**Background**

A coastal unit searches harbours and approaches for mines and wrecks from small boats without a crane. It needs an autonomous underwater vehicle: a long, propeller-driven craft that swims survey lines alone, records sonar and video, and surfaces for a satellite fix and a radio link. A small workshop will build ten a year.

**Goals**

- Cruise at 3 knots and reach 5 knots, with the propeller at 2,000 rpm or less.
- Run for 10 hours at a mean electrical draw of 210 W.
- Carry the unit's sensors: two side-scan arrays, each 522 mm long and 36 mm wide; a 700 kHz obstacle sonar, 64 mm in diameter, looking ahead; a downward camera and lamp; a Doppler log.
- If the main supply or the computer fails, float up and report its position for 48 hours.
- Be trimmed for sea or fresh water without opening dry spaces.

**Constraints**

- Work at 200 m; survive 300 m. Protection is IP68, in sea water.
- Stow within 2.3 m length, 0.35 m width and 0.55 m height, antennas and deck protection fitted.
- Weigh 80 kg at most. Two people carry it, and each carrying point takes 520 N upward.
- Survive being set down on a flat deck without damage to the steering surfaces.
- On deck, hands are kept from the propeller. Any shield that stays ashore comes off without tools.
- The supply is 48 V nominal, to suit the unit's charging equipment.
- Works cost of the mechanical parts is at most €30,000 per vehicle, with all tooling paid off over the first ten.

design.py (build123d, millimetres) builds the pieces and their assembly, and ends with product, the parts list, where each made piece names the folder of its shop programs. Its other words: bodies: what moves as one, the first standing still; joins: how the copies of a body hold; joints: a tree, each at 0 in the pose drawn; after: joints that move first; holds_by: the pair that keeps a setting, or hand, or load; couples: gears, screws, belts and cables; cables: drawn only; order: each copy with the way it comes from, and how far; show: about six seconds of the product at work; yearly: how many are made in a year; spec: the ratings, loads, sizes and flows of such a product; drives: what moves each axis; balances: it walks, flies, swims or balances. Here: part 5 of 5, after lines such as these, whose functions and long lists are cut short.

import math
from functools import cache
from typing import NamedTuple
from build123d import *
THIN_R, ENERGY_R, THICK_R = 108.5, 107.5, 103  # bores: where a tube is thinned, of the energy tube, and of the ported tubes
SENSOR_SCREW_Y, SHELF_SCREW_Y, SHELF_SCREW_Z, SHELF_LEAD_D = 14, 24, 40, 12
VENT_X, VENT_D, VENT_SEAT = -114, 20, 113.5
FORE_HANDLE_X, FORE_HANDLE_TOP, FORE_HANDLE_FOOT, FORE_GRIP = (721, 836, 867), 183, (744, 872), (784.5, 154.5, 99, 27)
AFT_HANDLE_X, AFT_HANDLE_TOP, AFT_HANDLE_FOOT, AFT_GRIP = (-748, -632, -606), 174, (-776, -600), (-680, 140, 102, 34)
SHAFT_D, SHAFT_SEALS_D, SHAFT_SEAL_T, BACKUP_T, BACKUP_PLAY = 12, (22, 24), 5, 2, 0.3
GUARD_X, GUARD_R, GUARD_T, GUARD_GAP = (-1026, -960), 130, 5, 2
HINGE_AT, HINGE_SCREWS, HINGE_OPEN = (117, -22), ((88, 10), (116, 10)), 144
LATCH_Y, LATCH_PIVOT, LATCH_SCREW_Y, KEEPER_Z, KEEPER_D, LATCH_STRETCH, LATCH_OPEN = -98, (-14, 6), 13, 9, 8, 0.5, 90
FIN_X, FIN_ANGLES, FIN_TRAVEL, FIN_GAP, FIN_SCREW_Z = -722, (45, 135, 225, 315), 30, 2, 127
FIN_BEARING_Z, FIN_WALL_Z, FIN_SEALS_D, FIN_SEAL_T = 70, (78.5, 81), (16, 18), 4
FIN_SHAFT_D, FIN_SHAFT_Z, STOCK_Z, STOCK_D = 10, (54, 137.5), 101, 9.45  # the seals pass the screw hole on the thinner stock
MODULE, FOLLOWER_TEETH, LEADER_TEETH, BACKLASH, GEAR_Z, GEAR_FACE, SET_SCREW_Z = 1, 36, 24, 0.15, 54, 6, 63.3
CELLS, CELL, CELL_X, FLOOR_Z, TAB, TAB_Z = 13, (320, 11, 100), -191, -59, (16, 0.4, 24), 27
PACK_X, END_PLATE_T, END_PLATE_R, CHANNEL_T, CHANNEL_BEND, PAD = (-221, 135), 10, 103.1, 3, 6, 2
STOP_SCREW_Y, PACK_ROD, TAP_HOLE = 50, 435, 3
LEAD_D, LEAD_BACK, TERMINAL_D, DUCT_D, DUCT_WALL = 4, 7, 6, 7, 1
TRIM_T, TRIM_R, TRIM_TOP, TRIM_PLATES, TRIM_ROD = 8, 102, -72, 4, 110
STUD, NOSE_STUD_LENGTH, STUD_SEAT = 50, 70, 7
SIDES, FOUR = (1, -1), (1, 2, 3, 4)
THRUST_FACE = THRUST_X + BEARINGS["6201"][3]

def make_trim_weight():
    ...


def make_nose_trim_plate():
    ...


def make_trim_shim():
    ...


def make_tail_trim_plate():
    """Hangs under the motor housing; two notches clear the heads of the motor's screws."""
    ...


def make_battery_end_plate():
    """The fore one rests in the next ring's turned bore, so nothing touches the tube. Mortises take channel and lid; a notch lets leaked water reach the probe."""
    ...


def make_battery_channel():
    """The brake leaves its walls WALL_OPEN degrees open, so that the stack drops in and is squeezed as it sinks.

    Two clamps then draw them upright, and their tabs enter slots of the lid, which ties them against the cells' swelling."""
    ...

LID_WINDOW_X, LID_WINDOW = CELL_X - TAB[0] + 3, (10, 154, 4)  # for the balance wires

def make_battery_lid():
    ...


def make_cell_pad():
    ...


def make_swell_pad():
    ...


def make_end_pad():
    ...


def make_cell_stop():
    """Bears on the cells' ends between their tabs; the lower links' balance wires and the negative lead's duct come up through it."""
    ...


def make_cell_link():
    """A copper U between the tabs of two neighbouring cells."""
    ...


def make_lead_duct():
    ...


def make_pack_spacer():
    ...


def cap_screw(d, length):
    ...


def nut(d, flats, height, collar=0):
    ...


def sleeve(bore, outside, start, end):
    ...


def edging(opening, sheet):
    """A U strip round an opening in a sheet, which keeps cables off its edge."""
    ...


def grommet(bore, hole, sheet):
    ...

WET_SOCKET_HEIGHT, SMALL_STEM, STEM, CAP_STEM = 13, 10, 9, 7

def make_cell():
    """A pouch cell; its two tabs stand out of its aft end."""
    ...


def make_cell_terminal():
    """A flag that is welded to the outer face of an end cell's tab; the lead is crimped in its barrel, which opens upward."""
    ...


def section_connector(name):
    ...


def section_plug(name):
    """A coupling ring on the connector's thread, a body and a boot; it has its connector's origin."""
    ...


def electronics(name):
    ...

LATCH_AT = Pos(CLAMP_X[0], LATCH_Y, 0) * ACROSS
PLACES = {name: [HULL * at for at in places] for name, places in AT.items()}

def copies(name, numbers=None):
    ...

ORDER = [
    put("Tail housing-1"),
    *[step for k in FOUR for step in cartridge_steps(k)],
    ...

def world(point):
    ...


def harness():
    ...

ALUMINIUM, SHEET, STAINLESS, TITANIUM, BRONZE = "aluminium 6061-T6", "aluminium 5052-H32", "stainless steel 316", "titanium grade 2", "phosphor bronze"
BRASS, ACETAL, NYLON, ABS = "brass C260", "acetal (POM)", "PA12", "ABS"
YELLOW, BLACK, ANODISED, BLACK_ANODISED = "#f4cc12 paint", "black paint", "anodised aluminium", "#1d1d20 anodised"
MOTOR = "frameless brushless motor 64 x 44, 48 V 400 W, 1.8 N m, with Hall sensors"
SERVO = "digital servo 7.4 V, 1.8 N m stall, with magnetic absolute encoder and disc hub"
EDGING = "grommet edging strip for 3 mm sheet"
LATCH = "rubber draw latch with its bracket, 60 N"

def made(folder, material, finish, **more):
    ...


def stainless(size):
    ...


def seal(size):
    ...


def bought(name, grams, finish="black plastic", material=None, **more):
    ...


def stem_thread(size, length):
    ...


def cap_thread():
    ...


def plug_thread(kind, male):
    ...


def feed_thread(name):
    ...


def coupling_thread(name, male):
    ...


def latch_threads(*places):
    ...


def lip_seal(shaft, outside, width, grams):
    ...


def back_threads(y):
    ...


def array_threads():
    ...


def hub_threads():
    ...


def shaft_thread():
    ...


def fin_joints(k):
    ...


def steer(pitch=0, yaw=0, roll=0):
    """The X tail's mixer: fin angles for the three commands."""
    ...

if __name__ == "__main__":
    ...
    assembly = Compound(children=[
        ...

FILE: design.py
        PLACES["Inertial unit"][0] * electronics("Inertial unit"),  # Inertial unit-1
        PLACES["Payload hub"][0] * electronics("Payload hub"),  # Payload hub-1
        PLACES["Battery protection"][0] * electronics("Battery protection"),  # Battery protection-1
        PLACES["Reserve battery"][0] * electronics("Reserve battery"),  # Reserve battery-1
        PLACES["Reserve controller"][0] * electronics("Reserve controller"),  # Reserve controller-1
        PLACES["Junction block"][0] * electronics("Junction block"),  # Junction block-1
        PLACES["Sensor converter"][0] * electronics("Sensor converter"),  # Sensor converter-1
        PLACES["Transponder"][0] * electronics("Transponder"),  # Transponder-1
        PLACES["Input module"][0] * electronics("Input module"),  # Input module-1
        PLACES["Motor drive"][0] * electronics("Motor drive"),  # Motor drive-1
        *[at * cap_screw(3, 6) for at in PLACES["Aft unit screw"]],  # Aft unit screw
        *[at * cap_screw(3, 8) for at in PLACES["Reserve unit screw"]],  # Reserve unit screw
        *[at * cap_screw(3, 6) for at in PLACES["Payload unit screw"]],  # Payload unit screw
        *[at * cap_screw(3, 6) for at in PLACES["Lid unit screw"]],  # Lid unit screw
        *[at * cap_screw(3, 6) for at in PLACES["Drive screw"]],  # Drive screw
        *[at * make_trim_weight() for at in PLACES["Trim weight"]],  # Trim weight
        *[at * make_nose_trim_plate() for at in PLACES["Nose trim plate"]],  # Nose trim plate
        *[at * make_trim_shim() for at in PLACES["Trim shim"]],  # Trim shim
        *[at * make_tail_trim_plate() for at in PLACES["Tail trim plate"]],  # Tail trim plate
        *[at * sleeve(0, 4, -STUD, 0) for at in PLACES["Trim stud, thread lock"]],  # Trim stud, thread lock
        *[at * sleeve(0, 4, -NOSE_STUD_LENGTH, 0) for at in PLACES["Long trim stud, thread lock"]],  # Long trim stud, thread lock
        *[at * nut(4, 7, 3.2, 5) for at in PLACES["Stud nut"]],  # Stud nut
        *[at * sleeve(0, 4, -TRIM_ROD, 0) for at in PLACES["Fore trim rod"]],  # Fore trim rod
        *[at * nut(4, 7, 3.2, 5) for at in PLACES["Trim nut"]],  # Trim nut
        *[at * make_battery_end_plate() for at in PLACES["Battery end plate"]],  # Battery end plate
        PLACES["Battery channel"][0] * make_battery_channel(),  # Battery channel-1
        PLACES["Battery lid"][0] * make_battery_lid(),  # Battery lid-1
        PLACES["Lid grommet"][0] * edging(LID_WINDOW, CHANNEL_T),  # Lid grommet-1
        *[at * make_cell() for at in PLACES["Cell"]],  # Cell
        *[at * make_cell_link() for at in PLACES["Cell link"]],  # Cell link
        *[at * make_cell_terminal() for at in PLACES["Cell terminal"]],  # Cell terminal
        PLACES["Lead duct"][0] * make_lead_duct(),  # Lead duct-1
        *[at * grommet(LEAD_D + 0.4, DUCT_D, CHANNEL_T) for at in PLACES["Lead grommet"]],  # Lead grommet
        *[at * make_cell_pad() for at in PLACES["Cell pad"]],  # Cell pad
        *[at * make_swell_pad() for at in PLACES["Swell pad"]],  # Swell pad
        PLACES["End pad"][0] * make_end_pad(),  # End pad-1
        PLACES["Cell stop"][0] * make_cell_stop(),  # Cell stop-1
        *[at * cap_screw(4, 20) for at in PLACES["Stop screw"]],  # Stop screw
        *[at * make_pack_spacer() for at in PLACES["Pack spacer"]],  # Pack spacer
        *[at * sleeve(0, 4, -PACK_ROD, 0) for at in PLACES["Pack rod"]],  # Pack rod
        *[at * nut(4, 7, 3.2, 5) for at in PLACES["Pack nut"]],  # Pack nut
        PLACES["Battery connector"][0] * section_connector("Battery"),  # Battery connector-1
        *[at * section_connector("Supply") for at in PLACES["Supply connector"]],  # Supply connector
        *[at * section_connector("Network") for at in PLACES["Network connector"]],  # Network connector
        PLACES["Gauge connector"][0] * section_connector("Gauge"),  # Gauge connector-1
        PLACES["Battery plug"][0] * section_plug("Battery"),  # Battery plug-1
        *[at * section_plug("Supply") for at in PLACES["Supply plug"]],  # Supply plug
        *[at * section_plug("Network") for at in PLACES["Network plug"]],  # Network plug
        PLACES["Gauge plug"][0] * section_plug("Gauge"),  # Gauge plug-1
    ])

product = {
    "name": "ECA A9 autonomous underwater vehicle",
    "yearly": 10,
    "pieces": {
        # Hull
        "Tail housing": made("tail_housing", ALUMINIUM, YELLOW, inside=ANODISED),
        "Aft tube": made("aft_tube", ALUMINIUM, YELLOW, inside=ANODISED),
        "Energy tube": made("energy_tube", ALUMINIUM, YELLOW, inside=ANODISED),
        "Payload tube": made("payload_tube", ALUMINIUM, YELLOW, inside=ANODISED),
        "Fore tube": made("fore_tube", ALUMINIUM, YELLOW, inside=ANODISED),
        "Joint ring": made("joint_ring", ALUMINIUM, BLACK_ANODISED),
        "Inner joint ring": made("inner_joint_ring", ALUMINIUM, BLACK_ANODISED),
        "Nose bulkhead": made("nose_bulkhead", ALUMINIUM, BLACK_ANODISED),
        "Clocking pin": stainless("ISO2338 3x8"),
        "Hull O-ring": seal("ORING 207x3.5"),
        "Joint screw": stainless("ISO10642 M5x12"),
        # Nose
        "Nose fairing": made("nose_fairing", ABS, YELLOW),
        "Nose shelf": made("nose_shelf", SHEET, ANODISED),
        "Nose screw, patch lock": stainless("ISO7380 M4x10"),
        "Handle insert": {"bought": "INSERT M5x8"},
        "Shelf screw, thread lock": stainless("ISO7380 M4x10"),
        "Camera": bought("underwater HD camera 12 V 3 W, 300 m", 380, threads=back_threads(SENSOR_SCREW_Y)),
        "Camera lamp": bought("underwater LED lamp 24 V 10 W, 300 m", 200, threads=back_threads(SENSOR_SCREW_Y)),
        "Obstacle sonar": bought("obstacle avoidance sonar 700 kHz, 24 V 3 W, 300 m", 300, threads=back_threads(SHELF_SCREW_Y)),
        "Sensor screw, thread lock": stainless("ISO7380 M4x10"),
        "Fluorometer": bought("fluorometer 12 V, 300 m, with pin-spanner holes and a patch-locked stem", 15, "#3f8f6f plastic", threads=stem_thread(10, 12)),
        "Depth sensor": bought("pressure sensor 40 bar", 20, "stainless steel", TITANIUM, threads=stem_thread(10, SMALL_STEM)),
        "Anode": bought("zinc disc anode 36 x 9", 64, "zinc", "zinc"),
        "Anode screw": stainless("ISO4762 M4x16"),
        "Tail anode": bought("zinc disc anode 26 x 12", 44, "zinc", "zinc"),
        "Tail anode screw, thread lock": stainless("ISO4762 M4x20"),
        # Fittings on the hull
        "Wet socket": bought("wet-mate micro bulkhead socket M10 x 1, pressure-blocked, 300 m", 12, "stainless steel", TITANIUM, threads=[*stem_thread(10, SMALL_STEM), plug_thread("Wet", False)]),
        "Wet plug": bought("moulded wet-mate micro plug with locking thread M8 x 1", 3, threads=[plug_thread("Wet", True)]),
        "Coaxial socket": bought("coaxial bulkhead socket 50 ohm 3 GHz, M10 x 1, glass-sealed, 300 m", 12, "stainless steel", TITANIUM,
                                 threads=[*stem_thread(10, SMALL_STEM), plug_thread("Coaxial", False)]),
        "Coaxial plug": bought("moulded underwater coaxial plug 50 ohm 3 GHz with locking thread M7 x 0.75", 3, threads=[plug_thread("Coaxial", True)]),
        "Vent plug": bought("vacuum and pressure relief vent valve M10 x 1", 5, "stainless steel", TITANIUM, threads=stem_thread(10, VENT_SEAT - ENERGY_R)),
        "Small port O-ring": seal("ORING 12x1.5"),
        "Large port O-ring": seal("ORING 20x1.5"),
        "Modem transducer": bought("acoustic modem transducer, 300 m", 300, threads=stem_thread(16, STEM)),
        "Magnetic switch": bought("sealed magnetic on-off switch, two poles, 60 V 0.5 A", 30, "#4a4a48 plastic", threads=stem_thread(16, STEM)),
        "Charge socket": bought("wet-mate bulkhead socket M16 x 1.5, 2 poles, key A, 60 V 15 A", 40, "#33312c plastic", threads=[*stem_thread(16, STEM), cap_thread()]),
        "Data socket": bought("wet-mate Ethernet bulkhead socket M16 x 1.5, 8 poles, key B", 40, "#33312c plastic", threads=[*stem_thread(16, STEM), cap_thread()]),
        "Socket cap": bought("screw cap M10 x 1 for a bulkhead socket", 5, "stainless steel", TITANIUM, threads=stem_thread(10, CAP_STEM)),
        "Array socket": bought("flush blind-mate bulkhead socket M16 x 1.5, wet-mate, pressure-blocked, 300 m", 14, "stainless steel", TITANIUM, threads=stem_thread(16, STEM)),
        "Lanyard screw": stainless("ISO7380 M4x6"),
        "Sail": made("sail", NYLON, YELLOW),
        "Sail foot": made("sail_foot", ALUMINIUM, ANODISED),
        "Foot screw": stainless("ISO4762 M4x30"),
        "Sail screw": stainless("ISO7380 M4x10"),
        "Radio whip": bought("potted UHF whip antenna", 45, threads=stem_thread(10, 12)),
        "Wireless whip": bought("potted 2.4 GHz whip antenna", 35, threads=stem_thread(10, 12)),
        "Strobe": bought("potted LED strobe 12 V 1 W", 75, "#d8d2b4 plastic", threads=stem_thread(10, 12)),
        "Satellite antenna": bought("potted GNSS and Iridium antenna", 290, threads=stem_thread(10, 12)),
        "Stem nut, thread lock": stainless("ISO4035 M10x1"),  # the fine-thread form, ISO 8675
        "Tracker saddle": made("tracker_saddle", NYLON, YELLOW),
        "Tracker flange": made("tracker_flange", TITANIUM, "stainless steel"),
        "Tracking transducer": bought("acoustic tracking transducer, 300 m", 320, threads=stem_thread(16, STEM)),
        "Neck O-ring": seal("ORING 20x2"),
        "Flange screw": stainless("ISO10642 M4x20"),
        "Crest": made("crest", NYLON, BLACK),
        "Water probe": bought("conductivity and temperature probe 12 V", 12, "#b9c4a4 plastic"),
        "Crest screw, thread lock": stainless("ISO7380 M4x10"),
        "Crest side screw": stainless("TAPPING 2.9x13"),
        "Fore handle": made("fore_handle", NYLON, BLACK),
        "Aft handle": made("aft_handle", NYLON, BLACK),
        "Handle sleeve": made("handle_sleeve", STAINLESS, "stainless steel"),
        "Long handle sleeve": made("long_handle_sleeve", STAINLESS, "stainless steel"),
        "Long handle screw, patch lock": stainless("ISO7380 M5x20"),
        "Tail handle sleeve": made("tail_handle_sleeve", STAINLESS, "stainless steel"),
        "Tail handle screw, patch lock": stainless("ISO7380 M5x16"),
        "Handle screw, patch lock": stainless("ISO7380 M5x12"),
        "Array carrier": made("array_carrier", SHEET, BLACK_ANODISED),
        "Side-scan array": bought("potted side-scan transducer array 455 and 900 kHz, with blind-mate plug", 700, "#2c2d31 plastic", threads=array_threads()),
        "Array screw": stainless("ISO10642 M3x8"),
        "Carrier screw, thread lock": stainless("ISO7380 M4x8"),
        "Carrier end screw": stainless("ISO7380 M4x16"),
        "Doppler log": bought("compact four-beam Doppler velocity log 24 V 5 W, 300 m", 250),
        "Log screw": stainless("ISO4762 M4x16"),
        "Stem O-ring": seal("ORING 9.5x1.5"),
        # Propeller drive
        "Tail fairing deck": made("tail_fairing_deck", NYLON, YELLOW),
        "Tail fairing side": made("tail_fairing_side", NYLON, YELLOW),
        "Fairing screw, thread lock": stainless("ISO7380 M4x10"),
        "Motor mount": made("motor_mount", ALUMINIUM, BLACK_ANODISED),
        "Mount O-ring": seal("ORING 156x2.5"),
        "Pilot O-ring": seal("ORING 60x2.5"),
        "Mount screw": stainless("ISO4762 M4x16"),
        "Bonding washer": bought("serrated lock washer DIN 6798 A 4.3", 0.1, "stainless steel", STAINLESS),
        "Motor housing": made("motor_housing", ALUMINIUM, BLACK_ANODISED),
        "Motor screw, thread lock": stainless("ISO4762 M4x16"),
        "Motor stator": bought(MOTOR, 640, "copper", "electrical steel M270-35A"),
        "Motor rotor": bought(MOTOR, 320, "steel", "electrical steel M270-35A"),
        "Thrust bearing inner": {"bought": "BEARING 6201"},
        "Thrust bearing outer": {"bought": "BEARING 6201"},
        "Fore bearing inner": {"bought": "BEARING 6000"},
        "Fore bearing outer": {"bought": "BEARING 6000"},
        "Shaft circlip": bought("circlip DIN 471 12 x 1", 0.6, "steel", "stainless spring steel 301", flexible=True),
        "Thrust cartridge": made("thrust_cartridge", ALUMINIUM, BLACK_ANODISED),
        "Thrust O-ring": seal("ORING 50x2.5"),
        "Thrust screw, thread lock": stainless("ISO10642 M3x8"),
        "Inner shaft seal": lip_seal(SHAFT_D, SHAFT_SEALS_D[0], SHAFT_SEAL_T, 3),
        "Shaft back-up ring": made("shaft_backup_ring", BRONZE, "bronze"),
        "Outer shaft seal": lip_seal(SHAFT_D, SHAFT_SEALS_D[1], SHAFT_SEAL_T, 3),
        "Bearing retainer": made("bearing_retainer", SHEET, ANODISED),
        "Retainer screw, thread lock": stainless("ISO4762 M3x8"),
        "Seal cover": made("seal_cover", SHEET, BLACK_ANODISED),
        "Cover screw": stainless("ISO10642 M3x8"),
        "Shaft encoder": bought("magnetic absolute encoder 12 bit, 5 V", 10),
        "Encoder screw": stainless("ISO4762 M3x8"),
        "Encoder magnet": {"bought": "MAGNET 6x3"},
        "Propeller shaft": made("propeller_shaft", STAINLESS, "stainless steel", threads=[shaft_thread()]),
        "Propeller": made("propeller", NYLON, "#33291c paint"),
        "Drive pin": stainless("ISO2338 4x24"),
        "Propeller washer": stainless("ISO7089 M8"),
        "Propeller nut": stainless("ISO7040 M8"),
        "Guard clamp": made("guard_clamp", ACETAL, "white plastic"),
        "Guard dowel": stainless("ISO2338 3x8"),
        "Upper guard disc": made("upper_guard_disc", "acrylic", "clear"),
        "Lower guard disc": made("lower_guard_disc", "acrylic", "clear"),
        "Guard ring": made("guard_ring", "acrylic", "smoked translucent grey"),
        "Guard end": made("guard_end", "acrylic", "clear"),
        "Disc screw": stainless("ISO7380 M4x16"),
        "Guard hinge": made("guard_hinge", ACETAL, "white plastic"),
        "Hinge sleeve": made("hinge_sleeve", STAINLESS, "stainless steel"),
        "Hinge screw, patch lock": stainless("ISO7380 M5x16"),
        "Latch bracket": bought(LATCH, 14, "stainless steel", STAINLESS, threads=latch_threads(*[(side * LATCH_SCREW_Y, LATCH_PIVOT[0]) for side in SIDES])),
        "Latch strap": bought(LATCH, 5, "black rubber", "rubber EPDM"),
        "Latch keeper": bought("mushroom keeper M4 for a rubber draw latch", 5, "stainless steel", STAINLESS, threads=latch_threads((0, 0))),
        "Latch screw": stainless("ISO7380 M4x10"),
        "Guard bumper": made("guard_bumper", "rubber EPDM", "black rubber"),
        # Fins
        "Fin": made("fin", "rubber EPDM", "black rubber"),
        "Tang sleeve": made("tang_sleeve", STAINLESS, "stainless steel"),
        "Fin screw, thread lock": stainless("ISO7380 M3x10"),
        "Fin shaft": made("fin_shaft", STAINLESS, "stainless steel"),
        "Fin cartridge": made("fin_cartridge", ALUMINIUM, BLACK_ANODISED),
        "Cartridge O-ring": seal("ORING 22x1.5"),
        "Cartridge screw, thread lock": stainless("ISO4762 M3x10"),
        "Small bonding washer": bought("serrated lock washer DIN 6798 A 3.2", 0.1, "stainless steel", STAINLESS),
        "Fin bearing inner": stainless("BEARING 6900"),
        "Fin bearing outer": stainless("BEARING 6900"),
        "Cartridge circlip": bought("circlip DIN 472 22 x 1", 1.1, "steel", "stainless spring steel 301", flexible=True),
        "Inner fin seal": lip_seal(FIN_SHAFT_D, FIN_SEALS_D[0], FIN_SEAL_T, 1),
        "Fin back-up ring": made("fin_backup_ring", BRONZE, "bronze"),
        "Outer fin seal": lip_seal(FIN_SHAFT_D, FIN_SEALS_D[1], FIN_SEAL_T, 1),
        "Fin bush": made("fin_bush", ACETAL, "black plastic"),
        "Follower gear": made("follower_gear", BRONZE, "bronze"),
        "Gear set screw, thread lock": stainless("ISO4026 M4x6"),
        "Leader gear": made("leader_gear", BRONZE, "bronze"),
        "Hub screw, thread lock": stainless("ISO4762 M3x10"),
        "Servo case": bought(SERVO, 56),
        "Servo output": bought(SERVO, 6, "aluminium", ALUMINIUM, threads=hub_threads()),
        "Servo screw": stainless("TAPPING 2.9x13"),
        "Servo core": made("servo_core", NYLON, "white plastic"),
        "Core insert": {"bought": "INSERT M4x8"},
        "Core plate": made("core_plate", SHEET, ANODISED),
        "Core screw, thread lock": stainless("ISO7380 M4x10"),
        # Chassis, boards and electronics
        "Tail board": made("tail_board", "FR4", "green plastic"),
        "Power board": made("power_board", "FR4", "green plastic"),
        "Thermal pad": bought("soft insulating thermal pad 3 W/mK, 36 x 38 x 7.5, self-adhesive", 28, "grey rubber", "silicone rubber"),
        "Leak probe": made("leak_probe", "FR4", "green plastic"),
        "Standoff": {"bought": "STANDOFF M3x10"},
        "Board screw": stainless("ISO7380 M3x8"),
        "Probe washer": {"bought": "NYLON M3"},
        "Probe screw": stainless("ISO7380 M3x8"),
        "Aft rail": made("aft_rail", ALUMINIUM, ANODISED),
        "Aft tray": made("aft_tray", SHEET, ANODISED),
        "Payload rail": made("payload_rail", ALUMINIUM, ANODISED),
        "Payload tray": made("payload_tray", SHEET, ANODISED),
        "Rail screw": stainless("ISO4762 M5x40"),
        "Guide pin": made("guide_pin", STAINLESS, "stainless steel"),
        "Tray screw": stainless("ISO7380 M3x8"),
        "Tray grommet": bought(EDGING, 2, "black rubber", "rubber EPDM", flexible=True),
        "Inertial dowel": stainless("ISO2338 4x8"),
        "Payload converter": bought("DC-DC converter 48 V to 24 V 150 W, with enable input", 90),
        "Computer converter": bought("DC-DC converter 48 V to 12 V 75 W", 90),
        "Servo converter": bought("DC-DC converter 48 V to 7.4 V 75 W, with enable input", 90),
        "Radio unit": bought("UHF, wireless LAN, GNSS and Iridium transceiver 12 V 6 W, for outside antennas", 150, "aluminium"),
        "Modem unit": bought("acoustic modem electronics 12 V 5 W", 160, "aluminium"),
        "Computer": bought("PC/104 computer stack 12 V 15 W, with a CAN, serial and digital I/O card", 340, "green plastic"),
        "Sonar unit": bought("side-scan sonar electronics 24 V 18 W", 650, "aluminium"),
        "Inertial unit": bought("fibre-optic inertial navigation unit 24 V 12 W", 1400, "#2b5d9b paint"),
        "Payload hub": bought("Ethernet and power hub 4 W, with a 24 V and a 12 V bank of keyed, fused ports", 260, "aluminium"),
        "Input module": bought("Ethernet I/O module 12 V 1 W: two digital inputs with pull-ups, three analogue or serial inputs, each with its sensor's supply", 110, "aluminium"),
        "Sensor converter": bought("DC-DC converter 24 V to 12 V 30 W", 60),
        "Transponder": bought("acoustic tracking transponder and emergency pinger 24 V 1 W, with its own protected cells", 240, "aluminium"),
        "Junction block": bought("junction block with keyed power, signal and coaxial sockets", 70),
        "Battery protection": bought("13S battery protection module 30 A with balancer, fuse, thermistor and CAN fuel gauge", 130, "#2b5d9b plastic"),
        "Reserve battery": bought("lithium-ion reserve battery 10.8 V 7 Ah, six 18650 cells, with protection circuit, thermistor and fuse", 320),
        "Reserve controller": bought("programmable 12 V back-up controller 2 A with lithium-ion charger, change-over, enable input, two switched outputs and two serial ports", 85),
        "Motor drive": bought("brushless motor drive 60 V 25 A", 80, "aluminium"),
        "Aft unit screw": stainless("ISO4762 M3x6"),
        "Reserve unit screw": stainless("ISO4762 M3x8"),
        "Payload unit screw": stainless("ISO4762 M3x6"),
        "Lid unit screw": stainless("ISO4762 M3x6"),
        "Drive screw": stainless("ISO4762 M3x6"),
        "Trim weight": made("trim_weight", BRASS, "brass"),
        "Nose trim plate": made("nose_trim_plate", STAINLESS, "stainless steel"),
        "Trim shim": made("trim_shim", STAINLESS, "stainless steel"),
        "Tail trim plate": made("tail_trim_plate", STAINLESS, "stainless steel"),
        "Trim stud, thread lock": stainless(f"ROD M4x{STUD}"),
        "Long trim stud, thread lock": stainless(f"ROD M4x{NOSE_STUD_LENGTH}"),
        "Stud nut": stainless("ISO10511 M4"),
        "Fore trim rod": stainless(f"ROD M4x{TRIM_ROD}"),
        "Trim nut": stainless("ISO10511 M4"),
        # Battery
        "Battery end plate": made("battery_end_plate", ACETAL, "white plastic"),
        "Battery channel": made("battery_channel", SHEET, ANODISED),
        "Battery lid": made("battery_lid", SHEET, ANODISED),
        "Lid grommet": bought(EDGING, 4, "black rubber", "rubber EPDM", flexible=True),
        "Cell": bought("lithium-polymer pouch cell 3.7 V 45 Ah", 790, "aluminium", "copper"),
        "Cell link": made("cell_link", "copper", "copper"),
        "Cell pad": made("cell_pad", "foam", "dark grey foam"),
        "Swell pad": made("swell_pad", "foam", "dark grey foam"),
        "End pad": made("end_pad", "foam", "dark grey foam"),
        "Cell stop": made("cell_stop", ACETAL, "white plastic"),
        "Stop screw": stainless("ISO4762 M4x20"),
        "Cell terminal": bought("flag crimp terminal 6 mm2 for welding to a cell's tab", 6, "copper", "copper"),
        "Lead grommet": bought("rubber grommet for a 4 mm lead and a 7 mm hole in 3 mm sheet", 0.3, "black rubber", "rubber EPDM"),
        "Pack spacer": made("pack_spacer", ALUMINIUM, "aluminium"),
        "Lead duct": made("lead_duct", "phenolic laminate", "brown plastic"),
        "Pack rod": stainless(f"ROD M4x{PACK_ROD}"),
        "Pack nut": stainless("ISO10511 M4"),
        "Battery connector": bought("keyed panel connector M20, 2 poles, 60 V 40 A", 30, threads=feed_thread("Battery")),
        "Supply connector": bought("keyed panel connector M16, 3 poles, 30 V 10 A", 20, threads=feed_thread("Supply")),
        "Network connector": bought("Ethernet panel connector M12, X-coded", 12, threads=feed_thread("Network")),
        "Gauge connector": bought("CAN panel connector M8, 4 poles", 6, threads=feed_thread("Gauge")),
        "Battery plug": bought("keyed cable plug M20, 2 poles, 60 V 40 A", 40, threads=[coupling_thread("Battery", False)]),
        "Supply plug": bought("keyed cable plug M16, 3 poles, 30 V 10 A", 22, threads=[coupling_thread("Supply", False)]),
        "Network plug": bought("Ethernet cable plug M12, X-coded", 14, threads=[coupling_thread("Network", False)]),
        "Gauge plug": bought("CAN cable plug M8, 4 poles", 7, threads=[coupling_thread("Gauge", False)]),
    },
    "bodies": {
        "hull": ["Tail housing-1"],
        "propeller": [f"{name}-1" for name in ("Propeller shaft", "Motor rotor", "Thrust bearing inner", "Fore bearing inner", "Shaft circlip", "Encoder magnet",
                                               "Drive pin", "Propeller", "Propeller washer", "Propeller nut")],
        **{f"fin {k}": [f"{name}-{k}" for name in ("Fin shaft", "Fin", "Tang sleeve", "Fin screw, thread lock", "Follower gear", "Gear set screw, thread lock", "Fin bearing inner")] for k in FOUR},
        "guard flap": ["Lower guard disc-1", "Guard ring-2", "Guard end-2", "Guard clamp-2", "Guard bumper-1", "Latch bracket-1", *copies("Disc screw", (4, 5, 6)), *copies("Latch screw", (1, 2))],
        "latch": ["Latch strap-1"],
        **{f"servo {k}": [f"Servo output-{k}", f"Leader gear-{k}", *copies("Hub screw, thread lock", (2 * k - 1, 2 * k))] for k in FOUR},
    },

    "joins": [
        *[[pin, ring, "press"] for pin, ring in zip(copies("Clocking pin"), [*sorted(2 * copies("Joint ring")), *2 * ["Inner joint ring-1"], "Nose bulkhead-1"])],
        ["Motor stator-1", "Motor housing-1", "glue"], ["Motor rotor-1", "Propeller shaft-1", "glue"], ["Encoder magnet-1", "Propeller shaft-1", "glue"],
        *[[name, "Propeller shaft-1", "press"] for name in ("Thrust bearing inner-1", "Fore bearing inner-1", "Drive pin-1")],
        *[[f"{side} shaft seal-1", "Thrust cartridge-1", "press"] for side in ("Inner", "Outer")], ["Guard dowel-1", "Motor housing-1", "press"],
        *[[f"Fin bearing inner-{k}", f"Fin shaft-{k}", "press"] for k in FOUR], *[[f"Fin-{k}", f"Tang sleeve-{k}", "overmould"] for k in FOUR],
        *[[f"{name}-{k}", f"Fin cartridge-{k}", "press"] for name in ("Inner fin seal", "Outer fin seal", "Fin bush") for k in FOUR],
        *[[name, "Servo core-1", "press"] for name in copies("Core insert")], *[[name, "Nose fairing-1", "press"] for name in copies("Handle insert")],  # knurled and heat-set
        *[[f"Standoff-{k}", "Core plate-1" if k <= 4 else "Aft tray-1", "press"] for k in range(1, 9)],  # self-clinching
        *[[pin, bar, "press"] for pin, bar in zip(copies("Guide pin"), copies("Aft rail") + copies("Payload rail"))],
        *[[name, "Payload tray-1", "press"] for name in copies("Inertial dowel")],
        *[[f"Cell link-{k}", f"Cell-{k + n}", "weld"] for k in range(1, CELLS) for n in (0, 1)],  # laser spots on the tabs, one link after the other
        ["Cell terminal-1", "Cell-1", "weld"], ["Cell terminal-2", f"Cell-{CELLS}", "weld"],
        *[[pad, wall, "glue"] for pad, wall in zip(copies("Cell pad"), 2 * ["Battery channel-1"] + 2 * ["Battery lid-1"])],
        *[[pad, f"Cell-{min(k, CELLS)}", "glue"] for k, pad in enumerate(copies("Swell pad"), 1)],
        ["Guard ring-1", "Upper guard disc-1", "glue"], ["Guard ring-2", "Lower guard disc-1", "glue"], ["Guard bumper-1", "Guard end-2", "glue"],
        *[[f"Guard end-{k}", f"Guard ring-{k}", "glue"] for k in (1, 2)],
        ["Guard clamp-1", "Motor housing-1", "rests"],
        *[[f"Tail fairing side-{k}", f"Tail fairing deck-{k}", "glue"] for k in (1, 2)],
        ["Water probe-1", "Crest-1", "glue"], ["Thermal pad-1", "Aft tray-1", "glue"],
        ["End pad-1", "Cell-7", "glue"],  # it sticks to the ends of all the cells
    ],
    "joints": [{"name": "propeller", "type": "hinge", "on": "hull", "moves": "propeller", "at": world((THRUST_FACE, 0, 0)), "axis": [1, 0, 0]},
               *[hinge for k in FOUR for hinge in fin_joints(k)],
               {"name": "guard flap", "type": "hinge", "on": "hull", "moves": "guard flap", "at": world((GUARD_X[1], *HINGE_AT)), "axis": [1, 0, 0], "range": [0, HINGE_OPEN],
                "after": {"latch": LATCH_OPEN}, "holds_by": ["Latch strap-1", "Latch keeper-1"]},
               {"name": "latch", "type": "hinge", "on": "guard flap", "moves": "latch", "at": world((LATCH_AT * Pos(0, *LATCH_PIVOT)).position), "axis": [0, 1, 0],
                "range": [0, LATCH_OPEN], "holds_by": ["Latch strap-1", "Latch keeper-1"]}],
    "couples": [{"follows": f"servo {k}", "drive": f"fin {k}", "ratio": -FOLLOWER_TEETH / LEADER_TEETH, "between": [f"Leader gear-{k}", f"Follower gear-{k}"]} for k in FOUR],
    # In water the propeller gives about 50 N for 5 knots at 1,200 rpm and 1.5 N m; 2,000 rpm is the motor's own limit. A fin asks 0.7 N m at most.
    "drives": [{"joint": "propeller", "by": ["Motor stator-1", "Motor rotor-1"], "rated": 1.8, "peak": 4.5, "speed": 12000},
               *[{"joint": f"fin {k}", "by": [f"Servo case-{k}", f"Servo output-{k}"], "rated": 1.1, "peak": 2.5, "speed": 60} for k in FOUR]],
    # At a standstill the controller holds the propeller to 1 N m, under a third of the righting moment; under way the fins cancel its torque.
    # Rails. 48 V, fused at 20 A: 13 cells, protection module, battery connector, power board (fuse, main switch and, behind it, drive switch; both rise slowly).
    #   48 V drive bus, 12 A rated and 20 A peak: power board to the motor drive, and three phases (9 A rated, 23 A peak) with Hall leads on to the stator.
    #   24 V, 6 A: payload converter (4 A fuse), through the battery section to the hub's 24 V bank: side-scan electronics, inertial unit,
    #     log, transponder, obstacle sonar, lamp and sensor converter.
    #   12 V, 2.5 A: sensor converter to the hub's 12 V bank: camera and input module, which feeds the sensors that it reads.
    #   12 V, 6 A: computer converter (2.5 A fuse) to the computer, which feeds the modem and the aft section's leak probe, and to the reserve controller.
    #   12 V, backed up: reserve controller to the radio unit and, through the junction block, to the strobe. It charges the reserve battery while
    #     the vehicle is on, and changes over to it only if the 12 V fails with the magnetic switch's second pole shut. When the computer falls silent
    #     it lights the strobe (1 W) and has the radio send a fix for 30 s in every 10 minutes (0.3 W); the reserve's 75 Wh last 48 hours.
    #   7.4 V, 10 A: servo converter (2.5 A fuse) to the tail board, which feeds and commands the four servos (2.5 A each at stall).
    #   Charging, 5 A for 9 hours: the aft socket on the flank, junction block, 7 A fuse and blocking diodes on the power board.
    # Signals. Shaft encoder to the motor drive; tail board to the motor drive; CAN from the computer to the tail board and to the battery's fuel
    #   gauge; Ethernet from the computer to the hub and to the forward socket on the flank. The transponder drives the tracking transducer.
    #   The input module, on the hub's Ethernet, pulls up and reads the battery's and the payload's leak probes, and reads depth sensor, water probe
    #   and fluorometer. The computer's I/O card does so for the aft section's probe, and the tail board for the tail's.
    #   On the tail board each kind of lead has its own plug: XH for the servos, PH for the drive, GH of four ways for CAN and of three for the probe.
    #   Serial lines join the reserve controller to the computer and to the radio unit; the three aerials are on 50 ohm coax all the way.
    #   On a low pack the computer sheds load: it opens the drive switch, and turns the payload and servo converters off by their enable leads.
    # Stop. The magnetic switch opens the main switch, and with it the drive switch; the computer's run contact opens the drive switch alone.
    #   The four leak probes and the fuel gauge only report: the computer then breaks off the dive and drives to the surface.
    # Each cable but those from the cells holds all the cores of its run. The lacing that binds them into looms isn't drawn
    "cables": harness(),
    "order": ORDER,
    "balances": True,  # it swims
    "show": [{"move": {"propeller": 360}, "seconds": 0.8},
             {"move": {"propeller": 1080, **steer(pitch=25)}, "seconds": 1.1, "steady": True},
             {"move": {"propeller": 1800, **steer(pitch=-25)}, "seconds": 1.1, "steady": True},
             {"move": {"propeller": 2520, **steer(yaw=FIN_TRAVEL)}, "seconds": 1.1, "steady": True},
             {"move": {"propeller": 3240, **steer(yaw=-FIN_TRAVEL)}, "seconds": 1.1, "steady": True},
             {"move": {"propeller": 3600, **steer()}, "seconds": 0.8}],
    # It works to 200 m; the hull is sized for 300.
    "spec": {"size": [2030, None, None], "grams": 70000, "depth_m": 300, "volts": 48, "watts": 210, "run_hours": 10, "ip": 68, "rpm": 2000,
             "use": "outdoor, wet, sea water",
             "loads": [*[{"on": f"{name}-1", "newtons": 520, "way": [0, 0, 1], "at": world((grip[0], 0, grip[1] + grip[3] / 2))}  # half the weight, with a snatch of 1.5
                         for name, grip in (("Fore handle", FORE_GRIP), ("Aft handle", AFT_GRIP))],
                       {"joint": "propeller", "newton_metres": 1.8}]},
}
